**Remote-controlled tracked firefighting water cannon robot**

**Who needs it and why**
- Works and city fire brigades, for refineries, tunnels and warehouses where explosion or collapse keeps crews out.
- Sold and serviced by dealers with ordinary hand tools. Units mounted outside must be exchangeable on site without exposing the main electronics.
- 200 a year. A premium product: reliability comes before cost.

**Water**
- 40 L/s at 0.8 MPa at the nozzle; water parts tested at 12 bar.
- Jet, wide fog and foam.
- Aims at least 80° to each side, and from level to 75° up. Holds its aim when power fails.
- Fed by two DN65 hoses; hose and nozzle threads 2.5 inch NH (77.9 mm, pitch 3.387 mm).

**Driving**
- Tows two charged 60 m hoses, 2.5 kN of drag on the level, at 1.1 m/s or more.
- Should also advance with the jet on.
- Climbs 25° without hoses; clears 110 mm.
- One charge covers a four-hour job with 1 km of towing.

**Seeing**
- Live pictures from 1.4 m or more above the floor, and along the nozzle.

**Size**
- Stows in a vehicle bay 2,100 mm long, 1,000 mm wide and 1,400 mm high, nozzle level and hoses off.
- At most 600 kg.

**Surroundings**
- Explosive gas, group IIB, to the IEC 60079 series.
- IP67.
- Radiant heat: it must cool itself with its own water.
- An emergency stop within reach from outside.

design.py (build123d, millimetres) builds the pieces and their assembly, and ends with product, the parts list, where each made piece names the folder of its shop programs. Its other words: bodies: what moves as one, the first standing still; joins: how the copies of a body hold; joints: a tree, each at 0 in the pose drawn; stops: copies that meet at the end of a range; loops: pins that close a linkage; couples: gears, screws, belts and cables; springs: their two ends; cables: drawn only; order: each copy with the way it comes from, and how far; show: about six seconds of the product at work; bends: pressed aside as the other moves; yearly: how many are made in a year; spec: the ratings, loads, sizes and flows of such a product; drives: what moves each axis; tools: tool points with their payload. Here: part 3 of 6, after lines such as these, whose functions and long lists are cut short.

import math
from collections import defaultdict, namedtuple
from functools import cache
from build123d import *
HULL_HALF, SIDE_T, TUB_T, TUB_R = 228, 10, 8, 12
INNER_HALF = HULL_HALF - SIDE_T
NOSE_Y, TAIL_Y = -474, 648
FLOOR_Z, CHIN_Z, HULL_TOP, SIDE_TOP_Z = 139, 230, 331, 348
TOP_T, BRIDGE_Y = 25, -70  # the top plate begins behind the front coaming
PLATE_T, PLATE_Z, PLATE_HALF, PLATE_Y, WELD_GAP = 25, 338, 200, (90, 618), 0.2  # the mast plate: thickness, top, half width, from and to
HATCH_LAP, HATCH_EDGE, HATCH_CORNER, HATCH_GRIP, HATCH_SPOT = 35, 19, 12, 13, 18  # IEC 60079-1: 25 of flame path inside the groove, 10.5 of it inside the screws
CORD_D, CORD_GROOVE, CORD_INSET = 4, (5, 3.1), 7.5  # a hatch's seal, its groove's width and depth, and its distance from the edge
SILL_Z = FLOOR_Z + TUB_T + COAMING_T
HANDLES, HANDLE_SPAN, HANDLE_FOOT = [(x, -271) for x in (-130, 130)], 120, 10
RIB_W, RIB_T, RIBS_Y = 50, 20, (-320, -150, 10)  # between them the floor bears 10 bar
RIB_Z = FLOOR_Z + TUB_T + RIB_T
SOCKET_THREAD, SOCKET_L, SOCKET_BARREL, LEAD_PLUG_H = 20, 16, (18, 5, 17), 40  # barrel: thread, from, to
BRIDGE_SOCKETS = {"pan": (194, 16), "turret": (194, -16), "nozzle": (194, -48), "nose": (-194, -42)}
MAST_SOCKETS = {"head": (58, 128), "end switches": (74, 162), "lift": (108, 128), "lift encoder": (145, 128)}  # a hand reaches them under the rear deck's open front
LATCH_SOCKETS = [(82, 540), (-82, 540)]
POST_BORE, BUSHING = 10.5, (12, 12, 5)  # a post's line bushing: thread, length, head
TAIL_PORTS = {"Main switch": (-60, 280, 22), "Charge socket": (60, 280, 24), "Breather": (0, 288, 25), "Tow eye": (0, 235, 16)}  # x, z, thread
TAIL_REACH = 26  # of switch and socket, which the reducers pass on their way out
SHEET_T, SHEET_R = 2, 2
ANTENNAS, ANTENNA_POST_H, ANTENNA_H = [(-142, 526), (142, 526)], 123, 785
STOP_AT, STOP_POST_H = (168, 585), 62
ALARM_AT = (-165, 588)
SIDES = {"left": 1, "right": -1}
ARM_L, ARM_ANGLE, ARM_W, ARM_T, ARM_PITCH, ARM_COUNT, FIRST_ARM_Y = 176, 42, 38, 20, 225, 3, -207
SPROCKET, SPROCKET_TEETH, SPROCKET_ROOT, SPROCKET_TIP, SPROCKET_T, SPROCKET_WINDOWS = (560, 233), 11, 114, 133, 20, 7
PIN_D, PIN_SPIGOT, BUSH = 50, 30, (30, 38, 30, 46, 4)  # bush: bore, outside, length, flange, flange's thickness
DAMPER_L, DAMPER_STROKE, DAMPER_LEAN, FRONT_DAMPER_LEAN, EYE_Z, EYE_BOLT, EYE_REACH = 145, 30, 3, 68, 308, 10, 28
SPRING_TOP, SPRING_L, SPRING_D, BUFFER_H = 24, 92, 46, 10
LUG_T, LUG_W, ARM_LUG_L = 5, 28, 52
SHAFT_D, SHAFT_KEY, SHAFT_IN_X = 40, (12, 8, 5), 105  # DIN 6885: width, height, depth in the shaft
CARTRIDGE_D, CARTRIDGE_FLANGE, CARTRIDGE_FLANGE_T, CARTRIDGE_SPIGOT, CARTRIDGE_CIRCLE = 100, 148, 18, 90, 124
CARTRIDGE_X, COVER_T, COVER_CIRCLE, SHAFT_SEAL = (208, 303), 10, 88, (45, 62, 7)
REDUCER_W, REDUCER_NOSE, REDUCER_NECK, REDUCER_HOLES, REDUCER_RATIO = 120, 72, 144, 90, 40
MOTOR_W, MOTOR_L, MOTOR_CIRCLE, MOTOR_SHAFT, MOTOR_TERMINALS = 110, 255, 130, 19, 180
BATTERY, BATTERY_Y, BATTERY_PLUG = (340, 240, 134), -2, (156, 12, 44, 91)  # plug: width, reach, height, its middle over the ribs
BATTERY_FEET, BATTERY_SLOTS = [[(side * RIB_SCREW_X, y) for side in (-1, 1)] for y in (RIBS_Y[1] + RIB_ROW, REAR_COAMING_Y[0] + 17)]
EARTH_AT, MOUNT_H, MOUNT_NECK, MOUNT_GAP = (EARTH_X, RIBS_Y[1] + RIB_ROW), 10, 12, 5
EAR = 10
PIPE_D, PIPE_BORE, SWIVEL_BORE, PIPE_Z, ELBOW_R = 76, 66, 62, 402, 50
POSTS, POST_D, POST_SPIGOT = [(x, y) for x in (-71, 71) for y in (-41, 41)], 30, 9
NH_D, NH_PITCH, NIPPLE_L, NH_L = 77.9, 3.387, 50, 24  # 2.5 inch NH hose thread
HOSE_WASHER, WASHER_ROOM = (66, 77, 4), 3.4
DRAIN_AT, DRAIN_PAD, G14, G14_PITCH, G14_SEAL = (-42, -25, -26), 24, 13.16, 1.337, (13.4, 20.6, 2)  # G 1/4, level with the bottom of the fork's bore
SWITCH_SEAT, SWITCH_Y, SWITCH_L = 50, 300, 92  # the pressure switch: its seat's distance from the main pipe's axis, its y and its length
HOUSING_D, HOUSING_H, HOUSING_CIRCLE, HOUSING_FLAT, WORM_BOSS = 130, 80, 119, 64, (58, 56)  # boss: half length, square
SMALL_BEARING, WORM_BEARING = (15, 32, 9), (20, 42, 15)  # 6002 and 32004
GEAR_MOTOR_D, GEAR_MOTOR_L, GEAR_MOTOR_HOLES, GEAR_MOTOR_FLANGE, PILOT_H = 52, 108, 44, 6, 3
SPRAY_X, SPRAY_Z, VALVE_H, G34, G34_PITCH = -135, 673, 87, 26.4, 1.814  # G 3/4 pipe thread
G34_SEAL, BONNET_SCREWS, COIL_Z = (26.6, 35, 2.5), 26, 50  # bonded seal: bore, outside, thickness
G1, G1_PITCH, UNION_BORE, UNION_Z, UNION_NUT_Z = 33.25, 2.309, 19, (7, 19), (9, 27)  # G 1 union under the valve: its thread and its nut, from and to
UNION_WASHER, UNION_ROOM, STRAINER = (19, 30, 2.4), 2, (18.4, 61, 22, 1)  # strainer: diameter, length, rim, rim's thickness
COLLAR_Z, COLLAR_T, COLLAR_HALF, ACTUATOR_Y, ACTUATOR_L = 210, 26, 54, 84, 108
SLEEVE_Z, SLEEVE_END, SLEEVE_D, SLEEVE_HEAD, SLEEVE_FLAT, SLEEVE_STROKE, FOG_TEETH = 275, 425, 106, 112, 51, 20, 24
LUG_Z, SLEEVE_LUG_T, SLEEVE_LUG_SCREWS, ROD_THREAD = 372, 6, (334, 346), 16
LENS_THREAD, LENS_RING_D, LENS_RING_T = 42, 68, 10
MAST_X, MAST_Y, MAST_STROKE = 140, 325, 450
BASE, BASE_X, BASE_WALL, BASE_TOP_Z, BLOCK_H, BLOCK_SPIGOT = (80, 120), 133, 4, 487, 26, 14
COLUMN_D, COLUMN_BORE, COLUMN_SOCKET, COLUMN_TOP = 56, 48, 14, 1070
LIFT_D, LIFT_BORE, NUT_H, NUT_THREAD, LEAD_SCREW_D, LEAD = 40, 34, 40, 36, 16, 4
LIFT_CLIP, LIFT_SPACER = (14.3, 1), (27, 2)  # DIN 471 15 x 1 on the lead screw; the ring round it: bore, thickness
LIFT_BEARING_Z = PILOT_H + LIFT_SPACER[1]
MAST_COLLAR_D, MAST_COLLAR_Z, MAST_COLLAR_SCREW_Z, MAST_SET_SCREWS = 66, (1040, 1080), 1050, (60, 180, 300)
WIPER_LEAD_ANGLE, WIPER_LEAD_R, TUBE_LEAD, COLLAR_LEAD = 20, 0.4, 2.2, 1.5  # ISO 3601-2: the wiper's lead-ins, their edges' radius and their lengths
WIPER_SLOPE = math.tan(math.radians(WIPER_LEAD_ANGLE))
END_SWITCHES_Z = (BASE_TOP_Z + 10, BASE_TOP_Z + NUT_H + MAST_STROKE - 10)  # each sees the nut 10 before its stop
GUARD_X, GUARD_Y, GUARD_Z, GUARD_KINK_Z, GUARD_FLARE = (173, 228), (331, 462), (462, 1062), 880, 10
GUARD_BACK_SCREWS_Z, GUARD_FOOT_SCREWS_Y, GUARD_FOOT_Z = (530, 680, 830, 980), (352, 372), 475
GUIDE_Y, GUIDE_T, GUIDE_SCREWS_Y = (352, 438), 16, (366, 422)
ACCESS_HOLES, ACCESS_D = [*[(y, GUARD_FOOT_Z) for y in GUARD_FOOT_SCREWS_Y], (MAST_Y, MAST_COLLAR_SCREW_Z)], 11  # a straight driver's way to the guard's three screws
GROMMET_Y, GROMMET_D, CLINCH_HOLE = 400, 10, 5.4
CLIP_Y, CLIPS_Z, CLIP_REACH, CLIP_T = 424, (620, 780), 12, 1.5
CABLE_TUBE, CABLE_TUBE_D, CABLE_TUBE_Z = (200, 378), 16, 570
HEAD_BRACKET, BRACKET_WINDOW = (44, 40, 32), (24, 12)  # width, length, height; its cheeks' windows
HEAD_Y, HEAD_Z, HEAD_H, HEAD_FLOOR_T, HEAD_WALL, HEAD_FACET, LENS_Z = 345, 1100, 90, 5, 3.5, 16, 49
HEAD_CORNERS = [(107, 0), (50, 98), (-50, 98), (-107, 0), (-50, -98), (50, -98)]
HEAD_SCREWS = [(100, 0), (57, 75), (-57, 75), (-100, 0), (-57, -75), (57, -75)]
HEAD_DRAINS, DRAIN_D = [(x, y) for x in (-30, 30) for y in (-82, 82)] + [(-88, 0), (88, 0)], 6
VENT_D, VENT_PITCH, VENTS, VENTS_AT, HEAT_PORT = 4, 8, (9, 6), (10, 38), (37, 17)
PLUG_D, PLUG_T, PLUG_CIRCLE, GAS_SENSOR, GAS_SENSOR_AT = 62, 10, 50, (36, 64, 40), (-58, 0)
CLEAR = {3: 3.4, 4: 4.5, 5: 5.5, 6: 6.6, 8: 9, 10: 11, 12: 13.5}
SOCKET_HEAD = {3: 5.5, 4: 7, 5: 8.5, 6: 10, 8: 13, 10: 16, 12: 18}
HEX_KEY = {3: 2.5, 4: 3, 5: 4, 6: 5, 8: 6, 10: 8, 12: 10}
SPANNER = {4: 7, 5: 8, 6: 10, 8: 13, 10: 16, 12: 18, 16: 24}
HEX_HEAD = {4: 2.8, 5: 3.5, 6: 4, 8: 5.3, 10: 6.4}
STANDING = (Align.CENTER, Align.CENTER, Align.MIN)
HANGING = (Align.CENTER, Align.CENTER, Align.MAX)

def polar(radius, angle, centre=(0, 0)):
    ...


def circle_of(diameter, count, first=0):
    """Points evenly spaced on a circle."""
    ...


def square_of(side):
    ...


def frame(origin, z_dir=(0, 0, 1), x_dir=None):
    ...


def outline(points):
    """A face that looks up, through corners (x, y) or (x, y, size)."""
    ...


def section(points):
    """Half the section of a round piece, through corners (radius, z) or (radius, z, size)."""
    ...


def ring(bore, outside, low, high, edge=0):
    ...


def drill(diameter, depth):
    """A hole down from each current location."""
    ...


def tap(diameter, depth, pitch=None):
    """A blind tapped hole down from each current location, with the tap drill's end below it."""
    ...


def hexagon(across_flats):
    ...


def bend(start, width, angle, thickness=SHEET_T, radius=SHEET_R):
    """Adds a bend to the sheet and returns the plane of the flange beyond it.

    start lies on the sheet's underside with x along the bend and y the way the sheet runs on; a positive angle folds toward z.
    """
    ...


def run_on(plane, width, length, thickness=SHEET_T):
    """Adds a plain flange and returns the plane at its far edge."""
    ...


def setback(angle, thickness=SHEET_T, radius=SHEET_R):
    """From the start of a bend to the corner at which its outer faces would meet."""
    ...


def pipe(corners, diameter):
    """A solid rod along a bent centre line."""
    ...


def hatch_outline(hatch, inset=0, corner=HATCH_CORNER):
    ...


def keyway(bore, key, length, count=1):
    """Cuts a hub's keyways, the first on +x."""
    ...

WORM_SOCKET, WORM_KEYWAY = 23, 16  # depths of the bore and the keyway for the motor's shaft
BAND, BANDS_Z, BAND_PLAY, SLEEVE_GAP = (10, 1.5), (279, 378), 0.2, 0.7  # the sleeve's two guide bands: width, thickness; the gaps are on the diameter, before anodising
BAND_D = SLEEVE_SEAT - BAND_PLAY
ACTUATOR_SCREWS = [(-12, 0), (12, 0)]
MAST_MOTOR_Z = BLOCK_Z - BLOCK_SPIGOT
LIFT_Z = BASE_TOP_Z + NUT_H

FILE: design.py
def make_lift_tube():
    """Its foot screws onto the lead screw's nut. The wiper goes on over the lead-in at its top, and over the cross holes, whose edges are polished round."""
    length = HEAD_Z - PLUG_T - LIFT_Z
    with BuildPart() as tube:
        revolve(section([(NUT_THREAD / 2, 0), (LIFT_D / 2, 0), (LIFT_D / 2, length - TUBE_LEAD, WIPER_LEAD_R), (LIFT_D / 2 - TUBE_LEAD * WIPER_SLOPE, length),
                         (LIFT_BORE / 2, length), (LIFT_BORE / 2, 18), (NUT_THREAD / 2, 18)]))
        with Locations(*[frame((side * LIFT_D / 2, 0, length - 5), (side, 0, 0)) for side in (1, -1)]):
            drill(CLEAR[4], 6)
    return tube.part


def make_guide_bush():
    """Guides the lift tube, and is the nut's upper stop; z = 0 lies on the column."""
    length = COLUMN_TOP - LIFT_Z - MAST_STROKE
    with BuildPart() as bush:
        revolve(section([(LIFT_D / 2 + 0.15, -length, -1), (COLUMN_BORE / 2 - 0.15, -length, -1), (COLUMN_BORE / 2 - 0.15, 0), (COLUMN_D / 2 - 0.2, 0), (COLUMN_D / 2 - 0.2, 3), (LIFT_D / 2 + 0.15, 3, -0.5)]))
    return bush.part


WIPER = (39, 3)


def collar_place(angle):
    """A screw's place on the mast's collar, looking outward."""
    return frame((*polar(MAST_COLLAR_D / 2, angle), MAST_COLLAR_SCREW_Z - MAST_COLLAR_Z[0]), (*polar(1, angle), 0))


def make_mast_collar():
    """Holds the guide bush and the wiper on the column, and steadies the guard. Its recess goes over the wiper with a lead-in."""
    height, top = MAST_COLLAR_Z[1] - MAST_COLLAR_Z[0], COLUMN_TOP + 3 - MAST_COLLAR_Z[0]
    with BuildPart() as collar:
        revolve(section([(COLUMN_D / 2 + 0.1, 0, -0.5), (MAST_COLLAR_D / 2, 0, -1), (MAST_COLLAR_D / 2, height, -1.5), (LIFT_D / 2 + 0.4, height), (LIFT_D / 2 + 0.4, top + 4),
                         (LIFT_D / 2 + 2.5, top + 4), (LIFT_D / 2 + 2.5, top + COLLAR_LEAD, WIPER_LEAD_R), (LIFT_D / 2 + 2.5 + COLLAR_LEAD * WIPER_SLOPE, top, WIPER_LEAD_R), (COLUMN_D / 2 + 0.1, top)]))
        with Locations(*map(collar_place, MAST_SET_SCREWS)):
            drill(5, 7)
        with Locations(collar_place(0)):
            drill(4, 7)
    return collar.part


def make_head_plug():
    with BuildPart() as plug:
        revolve(section([(0, -20), (LIFT_BORE / 2 - 0.1, -20, -1), (LIFT_BORE / 2 - 0.1, 0), (PLUG_D / 2, 0, -1), (PLUG_D / 2, PLUG_T, -0.5), (0, PLUG_T)]))
        with Locations((0, 0, PLUG_T)), PolarLocations(PLUG_CIRCLE / 2, 4, start_angle=45):
            drill(5, PLUG_T)
        with Locations(*[frame((side * LIFT_BORE / 2, 0, -5), (side, 0, 0)) for side in (1, -1)]):
            tap(4, 9)
    return plug.part


def make_cable_tube():
    """Leads the head's cable down into the guard, and keeps the head from turning."""
    length = HEAD_Z + HEAD_FLOOR_T + 10 - CABLE_TUBE_Z
    with BuildPart() as tube:
        revolve(section([(5.5, 0), (CABLE_TUBE_D / 2, 0, -1), (CABLE_TUBE_D / 2, length, -1), (5.5, length)]))
    return tube.part


def make_head_bracket():
    """Hangs under the head, and shields the cable tube above the guard; z = 0 lies on the head's floor."""
    width, length, height = HEAD_BRACKET
    half, cheek = width / 2 - setback(90), height - setback(90)
    with BuildPart() as bracket:
        run_on(Plane((0, -length / 2, 0)), 2 * half, length)
        for side in SIDES.values():
            wall = bend(Plane((side * half, 0, 0), x_dir=(0, -side, 0), z_dir=(0, 0, 1)), length, 90)
            run_on(wall, length, cheek)
            with BuildSketch(wall), Locations((0, cheek / 2)):
                RectangleRounded(*BRACKET_WINDOW, 2)
            extrude(amount=SHEET_T, mode=Mode.SUBTRACT)
        with Locations((0, 0, SHEET_T)):
            drill(CABLE_TUBE_D + 0.4, SHEET_T)
    return bracket.part


def guard_side(inner):
    """Drawn in the robot's y and z."""
    (front, rear), (low, high) = GUARD_Y, GUARD_Z
    flare = (high - GUARD_KINK_Z) * math.tan(math.radians(GUARD_FLARE))
    with BuildPart() as plate:
        with BuildSketch():
            add(outline([(front, low), (rear, low), (rear, high), (front - flare, high), (front, GUARD_KINK_Z)]))
            with Locations(*[(rear - 12, z) for z in GUARD_BACK_SCREWS_Z], *[(y, high - GUIDE_T / 2) for y in GUIDE_SCREWS_Y]):
                Circle(CLEAR[4] / 2, mode=Mode.SUBTRACT)
            if inner:
                with Locations(*[(y, GUARD_FOOT_Z) for y in GUARD_FOOT_SCREWS_Y]):
                    Circle(CLEAR[6] / 2, mode=Mode.SUBTRACT)
                with Locations((MAST_Y, MAST_COLLAR_SCREW_Z), *[(CLIP_Y, z) for z in CLIPS_Z]):
                    Circle(CLEAR[4] / 2, mode=Mode.SUBTRACT)
                with Locations(*[(GROMMET_Y, z) for z in END_SWITCHES_Z]):
                    Circle(GROMMET_D / 2, mode=Mode.SUBTRACT)
            else:
                with Locations(*ACCESS_HOLES):
                    Circle(ACCESS_D / 2, mode=Mode.SUBTRACT)
        extrude(amount=SHEET_T)
    return plate.part


def make_inner_guard_side():
    return guard_side(True)


def make_outer_guard_side():
    return guard_side(False)

GUARD_W = GUARD_X[1] - GUARD_X[0] - 2 * SHEET_T


def make_guard_front():
    """y runs up, and z = 0 is its outside."""
    with BuildPart() as strip:
        edge = run_on(Plane.XY, GUARD_W, GUARD_KINK_Z - GUARD_Z[0] - 0.2)
        run_on(bend(edge, GUARD_W, -GUARD_FLARE), GUARD_W, (GUARD_Z[1] - GUARD_KINK_Z) / math.cos(math.radians(GUARD_FLARE)) - 0.6)
    return strip.part


def make_guard_back():
    """y runs up, and z = 0 is its outside."""
    height, half = GUARD_Z[1] - GUARD_Z[0], GUARD_W / 2 - setback(90)
    with BuildPart() as cover:
        run_on(Plane.XY, 2 * half, height)
        for side in SIDES.values():
            run_on(bend(Plane((side * half, height / 2, 0), x_dir=(0, -side, 0), z_dir=(0, 0, 1)), height, 90), height, 18)
            with Locations(*[frame((side * GUARD_W / 2, z - GUARD_Z[0], 14), (side, 0, 0)) for z in GUARD_BACK_SCREWS_Z]):
                drill(CLINCH_HOLE, SHEET_T)
    return cover.part


def make_tube_guide():
    """Closes the guard's top round the cable tube, whose axis is the origin."""
    middle = sum(GUARD_X) / 2 - CABLE_TUBE[0]
    with BuildPart() as guide:
        with Locations((middle, sum(GUIDE_Y) / 2 - CABLE_TUBE[1])):
            Box(GUARD_W, GUIDE_Y[1] - GUIDE_Y[0], GUIDE_T, align=STANDING)
        with Locations((0, 0, GUIDE_T)):
            drill(CABLE_TUBE_D + 0.5, GUIDE_T)
        with Locations(*[frame((middle + side * GUARD_W / 2, y - CABLE_TUBE[1], GUIDE_T / 2), (side, 0, 0)) for side in (1, -1) for y in GUIDE_SCREWS_Y]):
            tap(4, 12)
    return guide.part


def make_head_floor():
    """Air and spray pass through the head, whose units are sealed, and run out by the drains."""
    holes = [(DRAIN_D, HEAD_DRAINS), (CLEAR[4], HEAD_SCREWS), (CLEAR[5], [(x, y + MAST_Y - HEAD_Y) for x, y in circle_of(PLUG_CIRCLE, 4, 45)]),
             (CABLE_TUBE_D + 0.4, [(CABLE_TUBE[0] - MAST_X, CABLE_TUBE[1] - HEAD_Y)]), (4, [(GAS_SENSOR_AT[0], GAS_SENSOR_AT[1] + ear) for ear in ears(GAS_SENSOR)])]
    with BuildPart() as floor:
        with BuildSketch():
            add(outline([(x, y, 2) for x, y in HEAD_CORNERS]))
            for diameter, places in holes:
                with Locations(*places):
                    Circle(diameter / 2, mode=Mode.SUBTRACT)
        extrude(amount=HEAD_FLOOR_T)
    return floor.part


def head_faces():
    """The six walls of the head: planes that look outward, with x level and the origin at the middle of the lower edge."""
    pairs = zip(HEAD_CORNERS, HEAD_CORNERS[1:] + HEAD_CORNERS[:1])
    return [Plane(((a[0] + b[0]) / 2, (a[1] + b[1]) / 2, 0), x_dir=(b[0] - a[0], b[1] - a[1], 0), z_dir=(b[1] - a[1], a[0] - b[0], 0)) for a, b in pairs]


def head_body(wall=0):
    """The head's six-sided block with its top corners cut off, or with a wall the room in it."""
    faces = head_faces()
    with BuildPart() as body:
        Box(300, 300, HEAD_H - wall, align=STANDING)
        for k, corner in enumerate(HEAD_CORNERS):
            tip, left, right = Vector(*corner, HEAD_H - HEAD_FACET), faces[k - 1].origin + (0, 0, HEAD_H), faces[k].origin + (0, 0, HEAD_H)
            split(bisect_by=faces[k].offset(-wall), keep=Keep.BOTTOM)
            split(bisect_by=Plane(tip, z_dir=(right - tip).cross(left - tip)).offset(-wall), keep=Keep.BOTTOM)
    return body.part


def head_room():
    with BuildPart() as room:
        add(head_body(HEAD_WALL))
        with Locations(*HEAD_SCREWS):
            Cylinder(5.5, HEAD_H, align=STANDING, mode=Mode.SUBTRACT)
    return room.part


def lens_places():
    return [head_faces()[k].location * Pos(0, LENS_Z) for k in (4, 1)]


def make_camera_head():
    faces = head_faces()
    with BuildPart() as head:
        add(head_body())
        add(head_room(), mode=Mode.SUBTRACT)
        with Locations(*lens_places()):
            drill(LENS_THREAD + 0.5, HEAD_WALL)
        with Locations(faces[4].location * Pos(*HEAT_PORT), (0, 0, HEAD_H)):
            drill(12, HEAD_WALL)
        vents = GridLocations(VENT_PITCH, VENT_PITCH, *VENTS).local_locations
        with Locations(*[faces[k].location * Pos(way * VENTS_AT[0], VENTS_AT[1]) * vent for k, way in ((0, -1), (2, 1), (3, -1), (5, 1)) for vent in vents]):
            drill(VENT_D, HEAD_WALL)
        with Locations(*[frame((x, y, 0), (0, 0, -1)) for x, y in HEAD_SCREWS]):
            tap(4, 10)
    return head.part


# ================================================================ standard parts

def screw(diameter, length, head, key=None):
    """A screw that bears on z = 0, with a head of the section given and a hexagon socket."""
    with BuildPart() as part:
        revolve(section([(0, -length), (diameter / 2, -length, -0.5), (diameter / 2, 0), *head]))
        if key:
            extrude(Pos(0, 0, head[-1][1]) * hexagon(key), -0.5 * head[-1][1], mode=Mode.SUBTRACT)
    return part.part


def make_socket_screw(diameter, length):
    """ISO 4762."""
    head = SOCKET_HEAD[diameter] / 2
    return screw(diameter, length, [(head, 0), (head, diameter, -diameter / 10), (0, diameter)], HEX_KEY[diameter])


def make_button_screw(diameter, length):
    """ISO 7380."""
    d = diameter
    return screw(d, length, [(0.95 * d, 0), (0.95 * d, 0.08 * d), (0.86 * d, 0.22 * d), (0.38 * d, 0.55 * d), (0, 0.55 * d)], 0.6 * d)


def make_hex_bolt(diameter, length):
    """ISO 4017."""
    with BuildPart() as bolt:
        revolve(section([(0, -length), (diameter / 2, -length, -0.5), (diameter / 2, 0), (0, 0)]))
        extrude(hexagon(SPANNER[diameter]), HEX_HEAD[diameter])
    return bolt.part


def make_set_screw(diameter, length):
    """ISO 4026."""
    with BuildPart() as part:
        revolve(section([(0, -length), (diameter / 2, -length, -0.5), (diameter / 2, 0), (0, 0)]))
        extrude(hexagon(diameter / 2), -0.4 * length, mode=Mode.SUBTRACT)
    return part.part


def make_rod(diameter, length):
    """DIN 976; its top lies on z = 0."""
    with BuildPart() as part:
        revolve(section([(0, -length), (diameter / 2, -length, -0.6), (diameter / 2, 0), (0, 0)]))
    return part.part


def make_clinch_nut():
    """M4; its body stands on z = 0."""
    with BuildPart() as nut:
        revolve(section([(2, -0.9), (CLINCH_HOLE / 2, -0.9), (CLINCH_HOLE / 2, 0), (3.95, 0), (3.95, 2), (2, 2)]))
    return nut.part


def make_nut(diameter, height, insert=0):
    """ISO 4032 or 4035; with an insert ISO 10511."""
    with BuildPart() as nut:
        extrude(hexagon(SPANNER[diameter]), height)
        if insert:
            Cylinder(0.47 * SPANNER[diameter], height + insert, align=STANDING)
        with Locations((0, 0, height + insert)):
            drill(diameter, height + insert)
    return nut.part


def make_ring(bore, outside, width):
    with BuildPart() as part:
        revolve(ring(bore, outside, 0, width))
    return part.part


def make_inner_ring(bearing, raceway=0):
    bore, outside, width = bearing
    land = bore + 0.32 * (outside - bore)
    with BuildPart() as part:
        revolve(ring(bore, land, 0, width))
        if raceway:
            revolve(ring(land - 2 * raceway, land, width / 4 - 0.03, 3 * width / 4 + 0.03), mode=Mode.SUBTRACT)
    return part.part


def make_outer_ring(bearing, raceway=0):
    """With the seals and the rolling elements, which reach so deep into the inner ring's raceway."""
    bore, outside, width = bearing
    gap, rim = (bore + 0.32 * (outside - bore)) / 2 + 0.05, (outside - 0.3 * (outside - bore)) / 2
    with BuildPart() as part:
        revolve(section([(gap, 0.3), (rim, 0.3), (rim, 0), (outside / 2, 0), (outside / 2, width), (rim, width), (rim, width - 0.3), (gap, width - 0.3)]))
        if raceway:
            revolve(ring(2 * (gap - raceway), 2 * gap, width / 4, 3 * width / 4))
    return part.part


def taper(bearing, gap=0):
    """The line on which a tapered bearing's rollers run in its cup, from their large end."""
    bore, outside, width = bearing
    return [(bore / 2 + share * (outside - bore) / 2 + gap, z) for share, z in ((0.75, 0), (0.45, width))]


def make_cone(bearing):
    """With its rollers."""
    with BuildPart() as part:
        revolve(section([(bearing[0] / 2, 0), *taper(bearing), (bearing[0] / 2, bearing[2])]))
    return part.part


def make_cup(bearing):
    with BuildPart() as part:
        revolve(section([(bearing[1] / 2, 0), (bearing[1] / 2, bearing[2]), *reversed(taper(bearing, 0.02))]))
    return part.part


def make_o_ring(bore, cord):
    with BuildPart() as part:
        Torus((bore + cord) / 2, cord / 2)
    return part.part


def make_hatch_seal(hatch):
    """It hugs the groove's inner wall, where water from outside presses it."""
    shift = (CORD_GROOVE[0] - CORD_D) / 2 + 0.1
    line = hatch_outline(hatch, CORD_INSET + shift, HATCH_CORNER - shift).outer_wire()
    with BuildPart() as seal:
        with BuildSketch(Plane(line @ 0, z_dir=line % 0)):
            Circle(CORD_D / 2)
        sweep(path=line)
    return seal.part


def make_circlip(groove, outside, thickness):
    """DIN 471."""
    with BuildPart() as clip:
        revolve(ring(groove, outside, 0, thickness), revolution_arc=340)
    return clip.part


def make_key(key, length):
    """DIN 6885 A, lying along y."""
    with BuildPart() as part:
        with BuildSketch():
            SlotOverall(length, key[0], rotation=90)
        extrude(amount=key[1])
    return part.part


def make_bush():
    """Flanged sintered bronze bush; its flange stands on z = 0."""
    bore, outside, length, flange, thickness = BUSH
    with BuildPart() as bush:
        revolve(section([(bore / 2, -length), (outside / 2 + 0.04, -length, -0.5), (outside / 2 + 0.04, 0), (flange / 2, 0), (flange / 2, thickness), (bore / 2, thickness)]))
    return bush.part


def make_gland(thread, cable, spanner, body, height):
    bore, collar = cable / 2, 3.5
    with BuildPart() as gland:
        revolve(section([(bore, -8), (thread / 2, -8), (thread / 2, collar + 2), (body / 2, collar + 2), (body / 2, height - 6), (body / 2 - 3, height), (bore, height)]))
        extrude(Face(hexagon(spanner).outer_wire(), [Wire.make_circle(bore)]), collar)
    return gland.part


def make_hull_socket():
    """Its potted stem screws into a wall at z = 0; a rib in its barrel keys the plug."""
    thread, low, high = SOCKET_BARREL
    with BuildPart() as part:
        add(fitting(SOCKET_THREAD, SOCKET_L, [(thread / 2, 0), (thread / 2, high, -0.5), (6, high, -0.5), (6, low + 3), (0, low + 3)], 24))
        with Locations((6, 0, low + 3)):
            Box(3, 2, high - low - 4, align=STANDING)
    return part.part


def make_lead_plug():
    """Drawn on its socket, with its coupling nut tight."""
    thread, low, high = SOCKET_BARREL
    with BuildPart() as part:
        revolve(section([(0, low + 4), (5.9, low + 4, -0.5), (5.9, high), (thread / 2, high), (thread / 2, low + 2), (12.5, low + 2, -1), (12.5, high + 5, -1), (9.5, high + 5), (9.5, LEAD_PLUG_H, -1), (0, LEAD_PLUG_H)]))
        with Locations((6, 0, low + 4)):
            Box(3.4, 2.4, high - low - 4, align=STANDING, mode=Mode.SUBTRACT)
    return part.part


def make_line_bushing():
    thread, length, head = BUSHING
    return fitting(thread, length, [(thread / 2, head), (0, head)], 15)


def make_guide_band():
    with BuildPart() as band:
        revolve(ring(BAND_D - 2 * BAND[1], BAND_D, 0, BAND[0]), revolution_arc=356)
    return band.part


def make_blanking_plug():
    """Sits in a sheet that lies under z = 0."""
    with BuildPart() as part:
        revolve(section([(0, -SHEET_T - 2), (ACCESS_D / 2 + 1, -SHEET_T - 2, -0.9), (ACCESS_D / 2 + 1, -SHEET_T), (ACCESS_D / 2, -SHEET_T), (ACCESS_D / 2, 0), (ACCESS_D / 2 + 1.5, 0), (ACCESS_D / 2 + 1.5, 1, -0.7), (0, 1)]))
    return part.part


def make_grommet():
    """Sits in a sheet that lies on z = 0."""
    groove, lip = GROMMET_D / 2, GROMMET_D / 2 + 1
    with BuildPart() as grommet:
        revolve(section([(2, -2), (lip, -2, -0.9), (lip, 0), (groove, 0), (groove, SHEET_T), (lip, SHEET_T), (lip, SHEET_T + 2, -0.9), (2, SHEET_T + 2)]))
    return grommet.part


def make_cable_clip():
    """P-clip for a cable of 6; its screw is the origin, and the cable runs along y."""
    with BuildPart() as clip:
        with Locations((-6, 0, 0)):
            Box(CLIP_REACH + 6, 10, CLIP_T, align=(Align.MIN, Align.CENTER, Align.MIN))
        with Locations(frame((CLIP_REACH, 0, 3 + CLIP_T), (0, 1, 0))):
            Cylinder(3 + CLIP_T, 10)
            Cylinder(3, 10, mode=Mode.SUBTRACT)
        with Locations((0, 0, CLIP_T)):
            drill(CLEAR[4], CLIP_T)
    return clip.part


def fitting(thread, length, head, spanner=0):
    """A round unit that screws into a wall at z = 0; head is the section of what stands out."""
    with BuildPart() as part:
        revolve(section([(0, -length), (thread / 2, -length, -0.5), (thread / 2, 0), *head]))
        if spanner:
            extrude(hexagon(spanner), 5)
    return part.part


def make_lamp():
    return fitting(24, 30, [(19, 0), (19, 6, -2), (13, 6), (12, 3), (6, 3), (4, 6), (0, 7)])


def make_nose_camera():
    return fitting(24, 30, [(14, 0), (14, 11, -1.5), (10, 11), (10, 9), (0, 9)], 30)


def make_range_sensor():
    return fitting(16, 30, [(12, 0), (12, 8, -4), (3, 8), (3, 6), (0, 6)])


def make_heat_sensor():
    return fitting(12, 28, [(8, 0), (8, 5, -1), (4, 5), (4, 3), (0, 3)])


def make_microphone():
    return fitting(12, 18, [(8, 0), (8, 5, -1.5), (0, 5)])


def make_end_switch():
    return fitting(8, 3.6, [(4, 22), (0, 22)], 13)


def make_grease_nipple():
    return fitting(8, 6, [(4, 5), (2.2, 8), (3.2, 11), (2, 14), (0, 14)], 10)


def make_main_switch():
    return fitting(22, TAIL_REACH, [(19, 0), (19, 10, -2), (7, 10), (7, 26, -2), (0, 26)])


def make_charge_socket():
    return fitting(24, TAIL_REACH, [(19, 0), (19, 22, -3), (0, 22)])


def make_alarm():
    return fitting(SOCKET_THREAD, SOCKET_L, [(24, 0), (24, 36), (18, 50, 10), (0, 52)])


def make_stop_button():
    return fitting(22, 12, [(15, 0), (15, 8), (9, 8), (9, 16), (21, 16), (21, 30, 9), (0, 33)])


def make_antenna():
    coil = 355
    return fitting(16, 12, [(15, 0), (15, 8), (9, 42), (5, 46), (4, 105), (1.6, 110), (1.6, coil), (5, coil + 3), (5, coil + 33), (1.6, coil + 36), (1.2, ANTENNA_H), (0, ANTENNA_H)])


def make_tow_eye():
    """DIN 580 M16."""
    with BuildPart() as eye:
        add(fitting(16, 27, [(17.5, 0), (17.5, 6), (12, 11), (0, 11)]))
        with Locations(Pos(0, 0, 31) * Rot(90, 0, 0)):
            Torus(24.5, 6.4)
    return eye.part


def make_camera():
    """Its threaded nose stands through the wall at z = 0."""
    with BuildPart() as camera:
        revolve(section([(0, -44), (25, -44, -2), (25, 0), (LENS_THREAD / 2, 0), (LENS_THREAD / 2, 12, -1), (17, 12), (17, 10.5), (0, 11.5)]))
    return camera.part


def ears(size):
    """Where a module's two screws lie along its length."""
    return [way * (size[1] - EAR) / 2 for way in (-1, 1)]


TERMINAL_BLOCK = (18, 76, 28)


def make_module(size, fins=0):
    """An electrical unit with two ears, a plug socket on top and cooling fins if it needs them."""
    width, length, height = size
    with BuildPart() as module:
        Box(width, length, 3, align=STANDING)
        Box(width, length - 2 * EAR, height - 8, align=STANDING)
        with Locations((0, 0, height - 8)):
            Box(0.8 * width, 14, 8, align=STANDING)
        if fins:
            with Locations(*[(0, way * (length / 4), height - 8) for way in (-1, 1)]), GridLocations((width - 2) / (fins - 1), 0, fins, 1):
                Box(2, length / 2 - 2 * EAR, 7, align=STANDING)
        with Locations(*[(0, ear, 3) for ear in ears(size)]):
            drill(CLEAR[4], 3)
    return module.part


def make_battery():
    """Stands on z = 0, with two grips sunk in its top, a grip and its plug in front, two ears to screw down and two slotted ones behind."""
    (width, length, height), (plug_w, reach, plug_h, plug_z), slot = BATTERY, BATTERY_PLUG, MOUNT_NECK / 2
    front = BATTERY_Y - length / 2
    with BuildPart() as battery:
        with BuildSketch():
            with Locations((0, BATTERY_Y)):
                RectangleRounded(width, length, 6)
        extrude(amount=height)
        with Locations(*[(side * 110, BATTERY_Y, height) for side in SIDES.values()]):
            Box(70, 120, 36, align=HANGING, mode=Mode.SUBTRACT)
            Box(16, 120, 10, align=HANGING)
        add(pipe([((-60, front + 2, height - 8), 0), ((-60, front - 22, height - 8), 10), ((60, front - 22, height - 8), 10), ((60, front + 2, height - 8), 0)], 8))
        with Locations((0, front, plug_z)):
            Box(plug_w, reach, plug_h, align=(Align.CENTER, Align.MAX, Align.CENTER))
        for x, y in BATTERY_FEET:
            extrude(Pos(x, y) * outline([(-18, -10, 4), (18, -10, 4), (18, 20), (-18, 20)]), 4)
        with Locations(*[(x, y, 4) for x, y in BATTERY_FEET]):
            drill(CLEAR[6], 4)
        for x, y in BATTERY_SLOTS:
            extrude(Pos(x, y, SILL_Z - RIB_Z + MOUNT_H) * outline([(-20, -35), (20, -35), (20, 10), (slot + 3, 10), (slot, 4), (slot, -slot, slot), (-slot, -slot, slot), (-slot, 4), (-slot - 3, 10), (-20, 10)]), MOUNT_GAP)
    return battery.part


def make_handle():
    """Bow handle for two screws M6; it runs along y."""
    half = HANDLE_SPAN / 2
    with BuildPart() as handle:
        extrude(Plane.YZ * outline([(-half - 10, 0), (12 - half, 0), (12 - half, 32, 10), (half - 12, 32, 10), (half - 12, 0), (half + 10, 0), (half + 10, 44, 20), (-half - 10, 44, 20)]), 11, both=True)
        with Locations(*[(0, way * half, 44) for way in (-1, 1)]):
            drill(CLEAR[6], 44)
            drill(11, 44 - HANDLE_FOOT)
    return handle.part


def make_breather():
    return fitting(25, 14, [(15, 0), (15, 24, -2), (9, 24), (9, 22), (0, 22)], 32)


def make_grooved_mount():
    top = MOUNT_H + MOUNT_GAP
    with BuildPart() as mount:
        revolve(section([(0, -10), (3, -10), (3, 0), (10, 0), (10, MOUNT_H), (MOUNT_NECK / 2, MOUNT_H), (MOUNT_NECK / 2, top), (10, top), (10, top + 6, -2), (0, top + 6)]))
    return mount.part


def damper_case_length(stroke):
    return SPRING_TOP + SPRING_L - stroke - BUFFER_H


def make_damper_case(stroke):
    """Its eye is the origin, and it hangs down."""
    end = damper_case_length(stroke)
    with BuildPart() as case:
        revolve(section([(0, -6), (8, -6), (9.5, 6 - SPRING_TOP), (SPRING_D / 2 + 1, 6 - SPRING_TOP, -1), (SPRING_D / 2 + 1, -SPRING_TOP), (13, -SPRING_TOP), (13, -end), (5.05, -end), (5.05, 6 - end),
                         (10, 6 - end), (10, -SPRING_TOP - 4), (0, -SPRING_TOP - 4)]))
        Cylinder(11, ARM_T - 0.4, rotation=(0, 90, 0))
        Cylinder(EYE_BOLT / 2 + 0.05, ARM_T, rotation=(0, 90, 0), mode=Mode.SUBTRACT)
    return case.part


def make_damper_rod(stroke):
    seat, piston = SPRING_TOP + SPRING_L, damper_case_length(stroke) - 6
    with BuildPart() as rod:
        revolve(section([(0, 8 - piston), (9.95, 8 - piston), (9.95, -piston), (5, -piston), (5, -seat), (SPRING_D / 2 + 1, -seat), (SPRING_D / 2 + 1, -seat - 3), (9.5, -seat - 8), (8, 6 - DAMPER_L), (0, 6 - DAMPER_L)]))
        with Locations((0, 0, -DAMPER_L)):
            Cylinder(11, ARM_T - 0.4, rotation=(0, 90, 0))
            Cylinder(EYE_BOLT / 2 + 0.05, ARM_T, rotation=(0, 90, 0), mode=Mode.SUBTRACT)
    return rod.part


def make_damper_spring(wire, turns):
    height = SPRING_L - wire
    coil = Edge.make_helix(height / turns, height, (SPRING_D - wire) / 2, center=(0, 0, wire / 2))
    with BuildPart() as spring:
        with BuildSketch(Plane(coil @ 0, z_dir=coil % 0)):
            Circle(wire / 2)
        sweep(path=coil, is_frenet=True)
    return spring.part


SHOULDER_L, SHOULDER_THREAD = ARM_T + 2 * LUG_T, 13


def make_damper_bolt():
    """ISO 7379: the eye rocks on its ground shoulder."""
    shoulder, end = EYE_BOLT / 2 - 0.02, SHOULDER_L + SHOULDER_THREAD
    with BuildPart() as bolt:
        revolve(section([(0, -end), (4, -end, -0.5), (4, -SHOULDER_L), (shoulder, -SHOULDER_L), (shoulder, 0), (8, 0), (8, 7, -0.7), (0, 7)]))
        extrude(Pos(0, 0, 7) * hexagon(5), -4, mode=Mode.SUBTRACT)
    return bolt.part


REDUCER_INPUT = frame((-REDUCER_NECK, 0, -REDUCER_W / 2), (1, 0, 0), (0, 0, 1))


def make_reducer_case():
    """z = 0 lies on the drive's boss, where the cartridge's spigot centres it, and the motor comes from -x."""
    half, pilot = REDUCER_W / 2, CARTRIDGE_X[0] - 1 - INNER_HALF
    with BuildPart() as case:
        extrude(outline([(-REDUCER_NOSE, -half, 14), (half, -half, 14), (half, half, 14), (-REDUCER_NOSE, half, 14)]), -REDUCER_W)
        with Locations(REDUCER_INPUT):
            Box(MOTOR_W, MOTOR_W, 16, align=STANDING)
            Cylinder(50, REDUCER_NECK - REDUCER_NOSE, align=STANDING)
            Cylinder(20.05, REDUCER_NECK - 34, align=STANDING, mode=Mode.SUBTRACT)
            Cylinder(47.5, 5, align=STANDING, mode=Mode.SUBTRACT)
        with Locations(REDUCER_INPUT * Pos(0, 0, 19.95)):
            Cylinder(36.5, 40.1, align=STANDING, mode=Mode.SUBTRACT)
        with Locations(*[REDUCER_INPUT * frame((x, y, 0), (0, 0, -1)) for x, y in circle_of(MOTOR_CIRCLE, 4, 45)]):
            drill(8, 16)
        revolve(section([(0, 0), (CARTRIDGE_SPIGOT / 2 + 0.8, 0), (CARTRIDGE_SPIGOT / 2, -0.8), (CARTRIDGE_SPIGOT / 2, pilot), (30.05, pilot), (30.05, -26.95), (55, -26.95), (55, -41.05), (30.05, -41.05), (30.05, -REDUCER_W + 2), (0, -REDUCER_W + 2)]), mode=Mode.SUBTRACT)
        with Locations(*square_of(REDUCER_HOLES)):
            drill(CLEAR[8], REDUCER_W)
    return case.part


def make_reducer_output():
    length = REDUCER_W - 16
    with BuildPart() as output:
        revolve(section([(SHAFT_D / 2, 0), (30, 0), (30, length - 29), (54, length - 29), (54, length - 15), (30, length - 15), (30, length), (SHAFT_D / 2, length, -1)]))
        keyway(SHAFT_D, SHAFT_KEY, length)
    return output.part


def make_reducer_input():
    with BuildPart() as pinion:
        revolve(section([(MOTOR_SHAFT / 2, 6), (20, 6), (20, 20), (36, 20), (36, 60), (20, 60), (20, 70), (12, 70), (12, 88), (18, 88), (16, 108), (0, 108), (0, 42), (MOTOR_SHAFT / 2, 42)]))
        with Locations((0, 0, 6)):
            Box(MOTOR_SHAFT / 2 + 2.8, 6, 36, align=(Align.MIN, Align.CENTER, Align.MIN), mode=Mode.SUBTRACT)
    return pinion.part


def make_drive_motor():
    """Stator, brake and encoder; its flange lies on z = 0."""
    half = MOTOR_W / 2
    with BuildPart() as motor:
        Box(MOTOR_W, MOTOR_W, 12, align=HANGING)
        extrude(outline([(x * half, y * half, -31) for x, y in ((1, 1), (-1, 1), (-1, -1), (1, -1))]), 70 - MOTOR_L)
        Cylinder(48, MOTOR_L - 25, align=HANGING)
        Cylinder(36, MOTOR_L, align=HANGING)
        Cylinder(47.45, 4, align=STANDING)
        with Locations((0, 0, -MOTOR_TERMINALS)):
            Box(50, half + 12, 50, align=(Align.CENTER, Align.MAX, Align.MIN))
        revolve(section([(0, 4), (MOTOR_SHAFT / 2 + 0.05, 4), (MOTOR_SHAFT / 2 + 0.05, -40), (30.5, -40), (30.5, -180), (10.05, -180), (10.05, 20 - MOTOR_L), (0, 20 - MOTOR_L)]), mode=Mode.SUBTRACT)
        with PolarLocations(MOTOR_CIRCLE / 2, 4, start_angle=45):
            drill(CLEAR[8], 12)
    return motor.part


def make_drive_rotor():
    with BuildPart() as rotor:
        revolve(section([(0, 40), (MOTOR_SHAFT / 2, 40, -1), (MOTOR_SHAFT / 2, -40.2), (30, -40.2), (30, -179.8), (10, -179.8), (10, 22 - MOTOR_L), (0, 22 - MOTOR_L)]))
        with Locations((0, 0, 10)):
            Box(MOTOR_SHAFT / 2 + 2.5, 6, 26, align=(Align.MIN, Align.CENTER, Align.MIN))
    return rotor.part


def make_gear_motor(bearing, shaft):
    """Its flange lies on z = 0, and its pilot bears on a bearing's outer ring."""
    pilot = bearing[1] / 2 - 0.03
    with BuildPart() as motor:
        with BuildSketch():
            RectangleRounded(WORM_BOSS[1], WORM_BOSS[1], 4)
        extrude(amount=-GEAR_MOTOR_FLANGE)
        revolve(section([(0, -GEAR_MOTOR_L), (22, -GEAR_MOTOR_L, -2), (22, 16 - GEAR_MOTOR_L), (GEAR_MOTOR_D / 2, 16 - GEAR_MOTOR_L, -1), (GEAR_MOTOR_D / 2, 0), (pilot, 0),
                         (pilot, PILOT_H), (pilot - 3, PILOT_H), (pilot - 3, 1), (0, 1)]))
        revolve(section([(0, 1), (shaft / 2 + 0.05, 1), (shaft / 2 + 0.05, -8), (15, -8), (15, -22), (0, -22)]), mode=Mode.SUBTRACT)
        with Locations(*square_of(GEAR_MOTOR_HOLES)):
            drill(CLEAR[4], GEAR_MOTOR_FLANGE)
    return motor.part


def make_gear_motor_shaft(diameter, key=None):
    """With its key, or else with a flat."""
    radius = diameter / 2 - 0.01
    with BuildPart() as shaft:
        revolve(section([(0, -21.8), (14.9, -21.8), (14.9, -8.2), (radius, -8.2), (radius, 24, -0.5), (0, 24)]))
        if key:
            with Locations((0, 0, 4)):
                Box(diameter / 2 + key[1] - key[2], key[0], WORM_KEYWAY - 2, align=(Align.MIN, Align.CENTER, Align.MIN))
        else:
            with Locations((-3.4, 0, 6)):
                Box(2, 8, 20, align=(Align.MAX, Align.CENTER, Align.MIN), mode=Mode.SUBTRACT)
    return shaft.part


def make_actuator():
    """Stands on z = 0, and pushes along z."""
    with BuildPart() as case:
        revolve(section([(0, 0), (22, 0, -1), (22, 62, -1), (18, 62), (18, ACTUATOR_L, -2), (6.05, ACTUATOR_L), (6.05, ACTUATOR_L - 10), (12, ACTUATOR_L - 10), (12, ACTUATOR_L - 20 - SLEEVE_STROKE), (0, ACTUATOR_L - 20 - SLEEVE_STROKE)]))
        with Locations(*[frame((x, y, 0), (0, 0, -1)) for x, y in ACTUATOR_SCREWS]):
            drill(5, 12)
        with Locations(frame((0, 0, 30), (1, 0, 0))):
            Cylinder(8, 36, align=STANDING)
    return case.part


ROD_END = LUG_Z - COLLAR_Z - COLLAR_T


def make_actuator_rod():
    with BuildPart() as rod:
        revolve(section([(0, ACTUATOR_L - 20), (11.95, ACTUATOR_L - 20), (11.95, ACTUATOR_L - 10), (6, ACTUATOR_L - 10), (6, ROD_END), (4, ROD_END), (4, ROD_END + ROD_THREAD, -0.5), (0, ROD_END + ROD_THREAD)]))
    return rod.part


def make_spray_nipple():
    """Stays in the waterway; the strainer's rim lies in its mouth."""
    (low, high), bore, (_, _, rim, thickness) = UNION_Z, UNION_BORE / 2, STRAINER
    with BuildPart() as nipple:
        revolve(section([(bore, -14), (G34 / 2, -14, -1), (G34 / 2, low), (G1 / 2, low), (G1 / 2, high, -1), (rim / 2 + 0.1, high), (rim / 2 + 0.1, high - thickness), (bore, high - thickness)]))
        extrude(Face(hexagon(36).outer_wire(), [Wire.make_circle(bore)]), low)
    return nipple.part


def make_spray_strainer():
    """A thimble that dips into the main stream, which sweeps it clean; z = 0 is the top of its rim."""
    diameter, length, rim, thickness = STRAINER
    wall = diameter / 2 - 0.6
    with BuildPart() as strainer:
        revolve(section([(0, -length), (diameter / 2, -length, -0.5), (diameter / 2, -thickness), (rim / 2, -thickness), (rim / 2, 0), (wall, 0), (wall, 0.6 - length), (0, 0.6 - length)]))
        with Locations((0, 0, 2 - length)), PolarLocations(diameter / 2, 8):
            Box(3, 4, 24, align=STANDING, mode=Mode.SUBTRACT)
    return strainer.part


def make_spray_valve():
    """Set straight down on its union with the coil to the rear; only the nut turns."""
    face, neck = UNION_Z[1] + UNION_ROOM, UNION_NUT_Z[1] + 3
    with BuildPart() as valve:
        revolve(section([(8, face), (15, face), (15, face + 3), (13, face + 3), (13, neck), (19, neck), (19, VALVE_H), (G34 / 2, VALVE_H), (G34 / 2, VALVE_H - 16), (8, VALVE_H - 16)]))
        extrude(Pos(0, 0, VALVE_H - 26) * Face(hexagon(42).outer_wire(), [Wire.make_circle(18)]), 26)
        with Locations(frame((0, 14, COIL_Z), (0, 1, 0))):
            Cylinder(17, 38, align=STANDING)
            Cylinder(7, 90, align=STANDING)
        with Locations(frame((0, 98, COIL_Z), (0, 1, 0))):
            Cylinder(11, 6, align=STANDING)
        with Locations(frame((0, 26, COIL_Z), (0, 1, 0))):
            Box(BONNET_SCREWS + 12, BONNET_SCREWS + 12, 14, align=STANDING)
            with Locations(*[(x, y, 14) for x, y in square_of(BONNET_SCREWS)]):
                Cylinder(4.25, 5, align=STANDING)
    return valve.part


def make_valve_nut():
    low, high = UNION_NUT_Z
    with BuildPart() as nut:
        extrude(Pos(0, 0, low) * hexagon(41), high - low)
        revolve(section([(0, low), (G1 / 2, low), (G1 / 2, high - 3), (13.2, high - 3), (13.2, high), (0, high)]), mode=Mode.SUBTRACT)
    return nut.part


def make_drain_valve():
    """Its spring holds the ball open until the water's pressure shuts it."""
    with BuildPart() as valve:
        add(fitting(G14, 11, [(9, 0), (9, 22, -1), (3, 22), (3, 14), (0, 14)], 19))
    return valve.part


def make_pressure_switch():
    return fitting(G14, 11, [(12, 0), (12, 8), (15, 8), (15, SWITCH_L - 8, -2), (5, SWITCH_L - 8), (5, SWITCH_L), (0, SWITCH_L)], 27)


def make_valve_coil():
    with BuildPart() as coil:
        revolve(section([(7, 0), (26, 0, -2), (26, 46, -3), (7, 46)]))
        with Locations(frame((20, 0, 22), (1, 0, 0))):
            Cylinder(8, 22, align=STANDING)
    return coil.part


def make_hose_coupling():
    """DN65 inlet with a check flap, and a latch that lets the hose go."""
    with BuildPart() as coupling:
        revolve(section([(NH_D / 2, 0), (48, 0, -2), (48, 24), (51, 24, -2), (51, 88, -2), (44, 88), (44, 96), (50, 96, -2), (50, 116, -2), (38, 116), (38, 92), (SWIVEL_BORE / 2, 92),
                         (SWIVEL_BORE / 2, NH_L + WASHER_ROOM), (NH_D / 2, NH_L + WASHER_ROOM)]))
        with Locations((0, -44, 58)):
            Box(36, 24, 50, align=(Align.CENTER, Align.MAX, Align.CENTER))
        with Locations((0, 0, 62)), PolarLocations(47.5, 2):
            Box(10, 60, 20, align=(Align.MIN, Align.CENTER, Align.CENTER), mode=Mode.SUBTRACT)
    return coupling.part


LEAD_SCREW_END = BASE_TOP_Z + MAST_STROKE + NUT_H + 30 - MAST_MOTOR_Z


def make_lead_screw():
    """Tr16 x 4 with a machined end, which holds its bearing between a collar and a circlip; z = 0 is the motor's flange."""
    shoulder, rest = LIFT_BEARING_Z + SMALL_BEARING[2], BASE_TOP_Z - MAST_MOTOR_Z
    seat, groove, clip, end = SMALL_BEARING[0] / 2 + 0.004, LIFT_CLIP[0] / 2, LIFT_BEARING_Z - LIFT_CLIP[1] - 0.1, LIFT_BEARING_Z - 3
    with BuildPart() as part:
        revolve(section([(4, end), (seat, end, -0.5), (seat, clip), (groove, clip), (groove, LIFT_BEARING_Z), (seat, LIFT_BEARING_Z), (seat, shoulder), (10, shoulder), (10, rest),
                         (LEAD_SCREW_D / 2, rest), (LEAD_SCREW_D / 2, LEAD_SCREW_END, -2), (0, LEAD_SCREW_END), (0, 26), (4, 26)]))
        with Locations((-3.42, 0, 7)):
            Box(2, 8, 19, align=(Align.MAX, Align.CENTER, Align.MIN))
    return part.part


def make_lead_nut():
    with BuildPart() as nut:
        revolve(section([(LEAD_SCREW_D / 2 + 0.1, 0), (COLUMN_BORE / 2 - 0.15, 0, -1), (COLUMN_BORE / 2 - 0.15, NUT_H, -0.5), (NUT_THREAD / 2, NUT_H), (NUT_THREAD / 2, NUT_H + 14, -1), (LEAD_SCREW_D / 2 + 0.1, NUT_H + 14)]))
    return nut.part


# ================================================================ where the copies lie, and the order in which they go in

AT, BODIES = defaultdict(list), defaultdict(list, hull=[])

JOINS, JOINTS, STOPS, LOOPS, COUPLES, SPRINGS, DRIVES, BENDS, ORDER = [], [], [], [], [], [], [], [], []
UP, DOWN, FLIP = (0, 0, 1), (0, 0, -1), Rot(180, 0, 0)


def point(where, x=0, y=0, z=0):
    return [round(v, 3) for v in (where * Pos(x, y, z)).position]


def heading(where, way=UP):
    return [round(v, 5) for v in (where * Pos(*way)).position - where.position]


def lifted(height):
    return Pos(0, 0, height)


def place(piece, where, body="hull"):
    AT[piece].append(where)
    BODIES[body].append(f"{piece}-{len(AT[piece])}")
    return BODIES[body][-1]


def put(steps, copies, way, travel, beyond=None, **more):
    """beyond: a second move, for what is brought in from the side before it goes home."""
    route = {"path": [[round(v * travel, 3) for v in way], list(beyond)]} if beyond else {"from": list(way), "travel": travel}
    steps.append({"put": list(copies), **route, **more})


def bring(steps, copies, *moves):
    """moves: the way out from the copies' place, round corners."""
    steps.append({"put": list(copies), "path": [list(move) for move in moves]})


def fit(steps, piece, where, body="hull", way=UP, travel=60, **more):
    """Places one copy, which comes from the given way in its own frame."""
    copy = place(piece, where, body)
    put(steps, [copy], heading(where, way), travel, **more)
    return copy


def fit_all(steps, piece, places, body="hull", way=UP, travel=None, **more):
    """Places several copies; those that come from one side go in together."""
    sides = defaultdict(list)
    for where in places:
        sides[tuple(heading(where, way))].append(place(piece, where, body))
    for direction, copies in sides.items():
        put(steps, copies, direction, travel or FASTENERS[piece][2] + 2, **more)
    return [copy for copies in sides.values() for copy in copies]


def fit_round(steps, piece, places, body, centre, across):
    """Bolts round a pipe: each is brought in from its own side of the centre."""
    for where in places:
        side = 1 if (where.position - centre.position).dot(Vector(across)) > -1 else -1
        fit(steps, piece, where, body, travel=FASTENERS[piece][2] + 0.5, beyond=[side * v for v in across])


def put_group(steps, name, inner, way=UP, travel=100, route=None, **more):
    steps.append({"group": name, "steps": inner})
    steps.append({"put": ["@" + name], "path": route, **more} if route else {"put": ["@" + name], "from": list(way), "travel": travel, **more})


def join(kind, first, *others):
    JOINS.extend([first, other, kind] for other in others)


def joint(name, kind, on, at, axis, **more):
    """A joint and the body that it moves share their name."""
    JOINTS.append({"name": name, "type": kind, "on": on, "moves": name, "at": list(at), "axis": list(axis), **more})
    return name


def fit_bearing(steps, name, where, inner_body, outer_body, way=UP, travel=60, **more):
    rings = place(f"{name} inner ring", where, inner_body), place(f"{name} outer ring", where, outer_body)
    put(steps, rings, heading(where, way), travel, **more)
    return rings


def on_circle(where, diameter, count, first=0, z=0):
    return [where * Pos(x, y, z) for x, y in circle_of(diameter, count, first)]


def sideways(x, y=0, z=0, angle=0):
    """For plates drawn in the robot's y and z."""
    return frame((x, y, z), (1, 0, 0), (0, *polar(1, angle)))


def outward(side, x, y, z):
    return frame((side * x, y, z), (side, 0, 0), (0, 1, 0))


# Standard, thread, length (for nuts: height). Screws and plain nuts are set in threadlocker, and the rail screws, posts and fittings that go right
# through the hull in a sealing grade; the film isn't drawn
FASTENERS = {
    "Hatch screw": ("ISO4762", 10, 25), "Rail screw": ("ISO4762", 10, 25), "Cartridge screw": ("ISO4762", 10, 30), "Cover screw": ("ISO4762", 5, 20), "Motor screw": ("ISO4762", 8, 25),
    "Reducer screw": ("ISO4762", 8, 130),
    "Sprocket screw": ("ISO4762", 12, 25), "Cap screw": ("ISO7380", 4, 12), "Jack rod": ("ROD", 10, 100), "Battery screw": ("ISO4762", 6, 16),
    "Tray screw": ("ISO4762", 6, 16), "Earth screw": ("ISO4762", 6, 10), "Module screw": ("ISO4762", 4, 8), "Board screw": ("ISO4762", 3, 6), "Foot screw": ("ISO4762", 6, 16),
    "Saddle screw": ("ISO4762", 6, 12), "Deck screw": ("ISO7380", 5, 8), "Bracket screw": ("ISO7380", 5, 12), "Panel screw": ("ISO7380", 4, 8), "Guard screw": ("ISO7380", 4, 6),
    "Clip screw": ("ISO7380", 4, 10), "Flange bolt": ("ISO4017", 10, 35), "Housing screw": ("ISO4762", 6, 16), "Tilt bolt": ("ISO4762", 6, 20), "Swivel bolt": ("ISO4762", 5, 14),
    "Worm screw": ("ISO4762", 4, 14), "Actuator screw": ("ISO4762", 5, 35), "Plug screw": ("ISO4762", 5, 12), "Guard bolt": ("ISO4762", 6, 12), "Collar bolt": ("ISO4762", 4, 6),
    "Worm cap screw": ("ISO4762", 4, 16), "Collar set screw": ("ISO4026", 8, 16), "Ring set screw": ("ISO4026", 6, 16), "Mast set screw": ("ISO4026", 5, 5),
    "Damper nut": ("ISO10511", 8, 6.8), "Rod nut": ("ISO10511", 8, 6.8), "Stem nut": ("ISO10511", 10, 8.4), "Clip nut": ("ISO10511", 4, 3.2), "Jack nut": ("ISO4032", 10, 8.4),
    "Eye nut": ("ISO4032", 16, 14.8), "Lock nut": ("ISO4035", 16, 8), "Roller nut": ("ISO4035", 12, 6)}


def fastener(name):
    standard, diameter, length = FASTENERS[name]
    if standard == "ISO10511":
        return make_nut(diameter, length, max(1.8, 0.3 * diameter))
    makers = {"ISO4762": make_socket_screw, "ISO7380": make_button_screw, "ISO4017": make_hex_bolt, "ISO4026": make_set_screw, "ROD": make_rod, "ISO4032": make_nut, "ISO4035": make_nut}
    return makers[standard](diameter, length)


OVER = Rot(0, 180, 0)


def weld_hull():
    """Seats, bores and tapped holes are cut when it has been welded."""
    tub = fit(ORDER, "Tub", lifted(FLOOR_Z))
    frames = [*fit_all(ORDER, "Floor rib", [Pos(0, y, RIB_Z - RIB_T) for y in RIBS_Y], travel=250), fit(ORDER, "Rear coaming", lifted(SILL_Z) * OVER, way=DOWN, travel=250)]
    top, front = fit(ORDER, "Top plate", lifted(HULL_TOP - TOP_T)), fit(ORDER, "Front coaming", lifted(HULL_TOP - TOP_T))
    join("weld", tub, *frames, top, front)
    for side, x in ((1, INNER_HALF), (-1, -HULL_HALF)):
        wall = fit(ORDER, "Hull side", sideways(x), way=(0, 0, side))
        join("weld", wall, tub, *frames, top, front, fit(ORDER, "Drive boss", outward(side, INNER_HALF, *SPROCKET)))
    join("weld", top, front, fit(ORDER, "Mast plate", lifted(PLATE_Z - PLATE_T)), *fit_all(ORDER, "Monitor post", [Pos(x, y, HULL_TOP) for x, y in POSTS], travel=40))


def fit_ports():
    """Every opening of the hull is shut by a flameproof fitting, whose tail is plugged in inside while both hatches are off."""
    for piece, (x, z, _) in TAIL_PORTS.items():
        fit(ORDER, piece, frame((x, TAIL_Y, z), (0, 1, 0), (1, 0, 0)), travel=45)
    x, z, _ = TAIL_PORTS["Tow eye"]
    fit(ORDER, "Eye nut", frame((x, TAIL_Y - TUB_T, z), (0, -1, 0)), travel=160, beyond=(0, 0, -150))
    fit_all(ORDER, "Hull socket", [*[Pos(x, y, HULL_TOP) for x, y in BRIDGE_SOCKETS.values()], *[Pos(x, y, PLATE_Z) for x, y in (*MAST_SOCKETS.values(), *LATCH_SOCKETS)]], travel=20)
    for k, (post, at) in enumerate([*[("Antenna post", at) for at in ANTENNAS], ("Stop post", STOP_AT)], 1):
        steps = []
        fit(steps, post, Pos(*at, PLATE_Z))
        fit(steps, "Line bushing", Pos(*at, PLATE_Z - SOCKET_L) * FLIP, travel=20)
        put_group(ORDER, f"post {k}", steps, UP, 30)
    fit(ORDER, "Stop button", Pos(*STOP_AT, PLATE_Z + STOP_POST_H))
    fit(ORDER, "Alarm", Pos(*ALARM_AT, PLATE_Z))


def plug_in(places, level, *moves):
    """An outside unit comes with its lead, whose plug goes on its socket."""
    bring(ORDER, [place("Lead plug", Pos(x, y, level)) for x, y in places], (0, 0, 25), *moves)
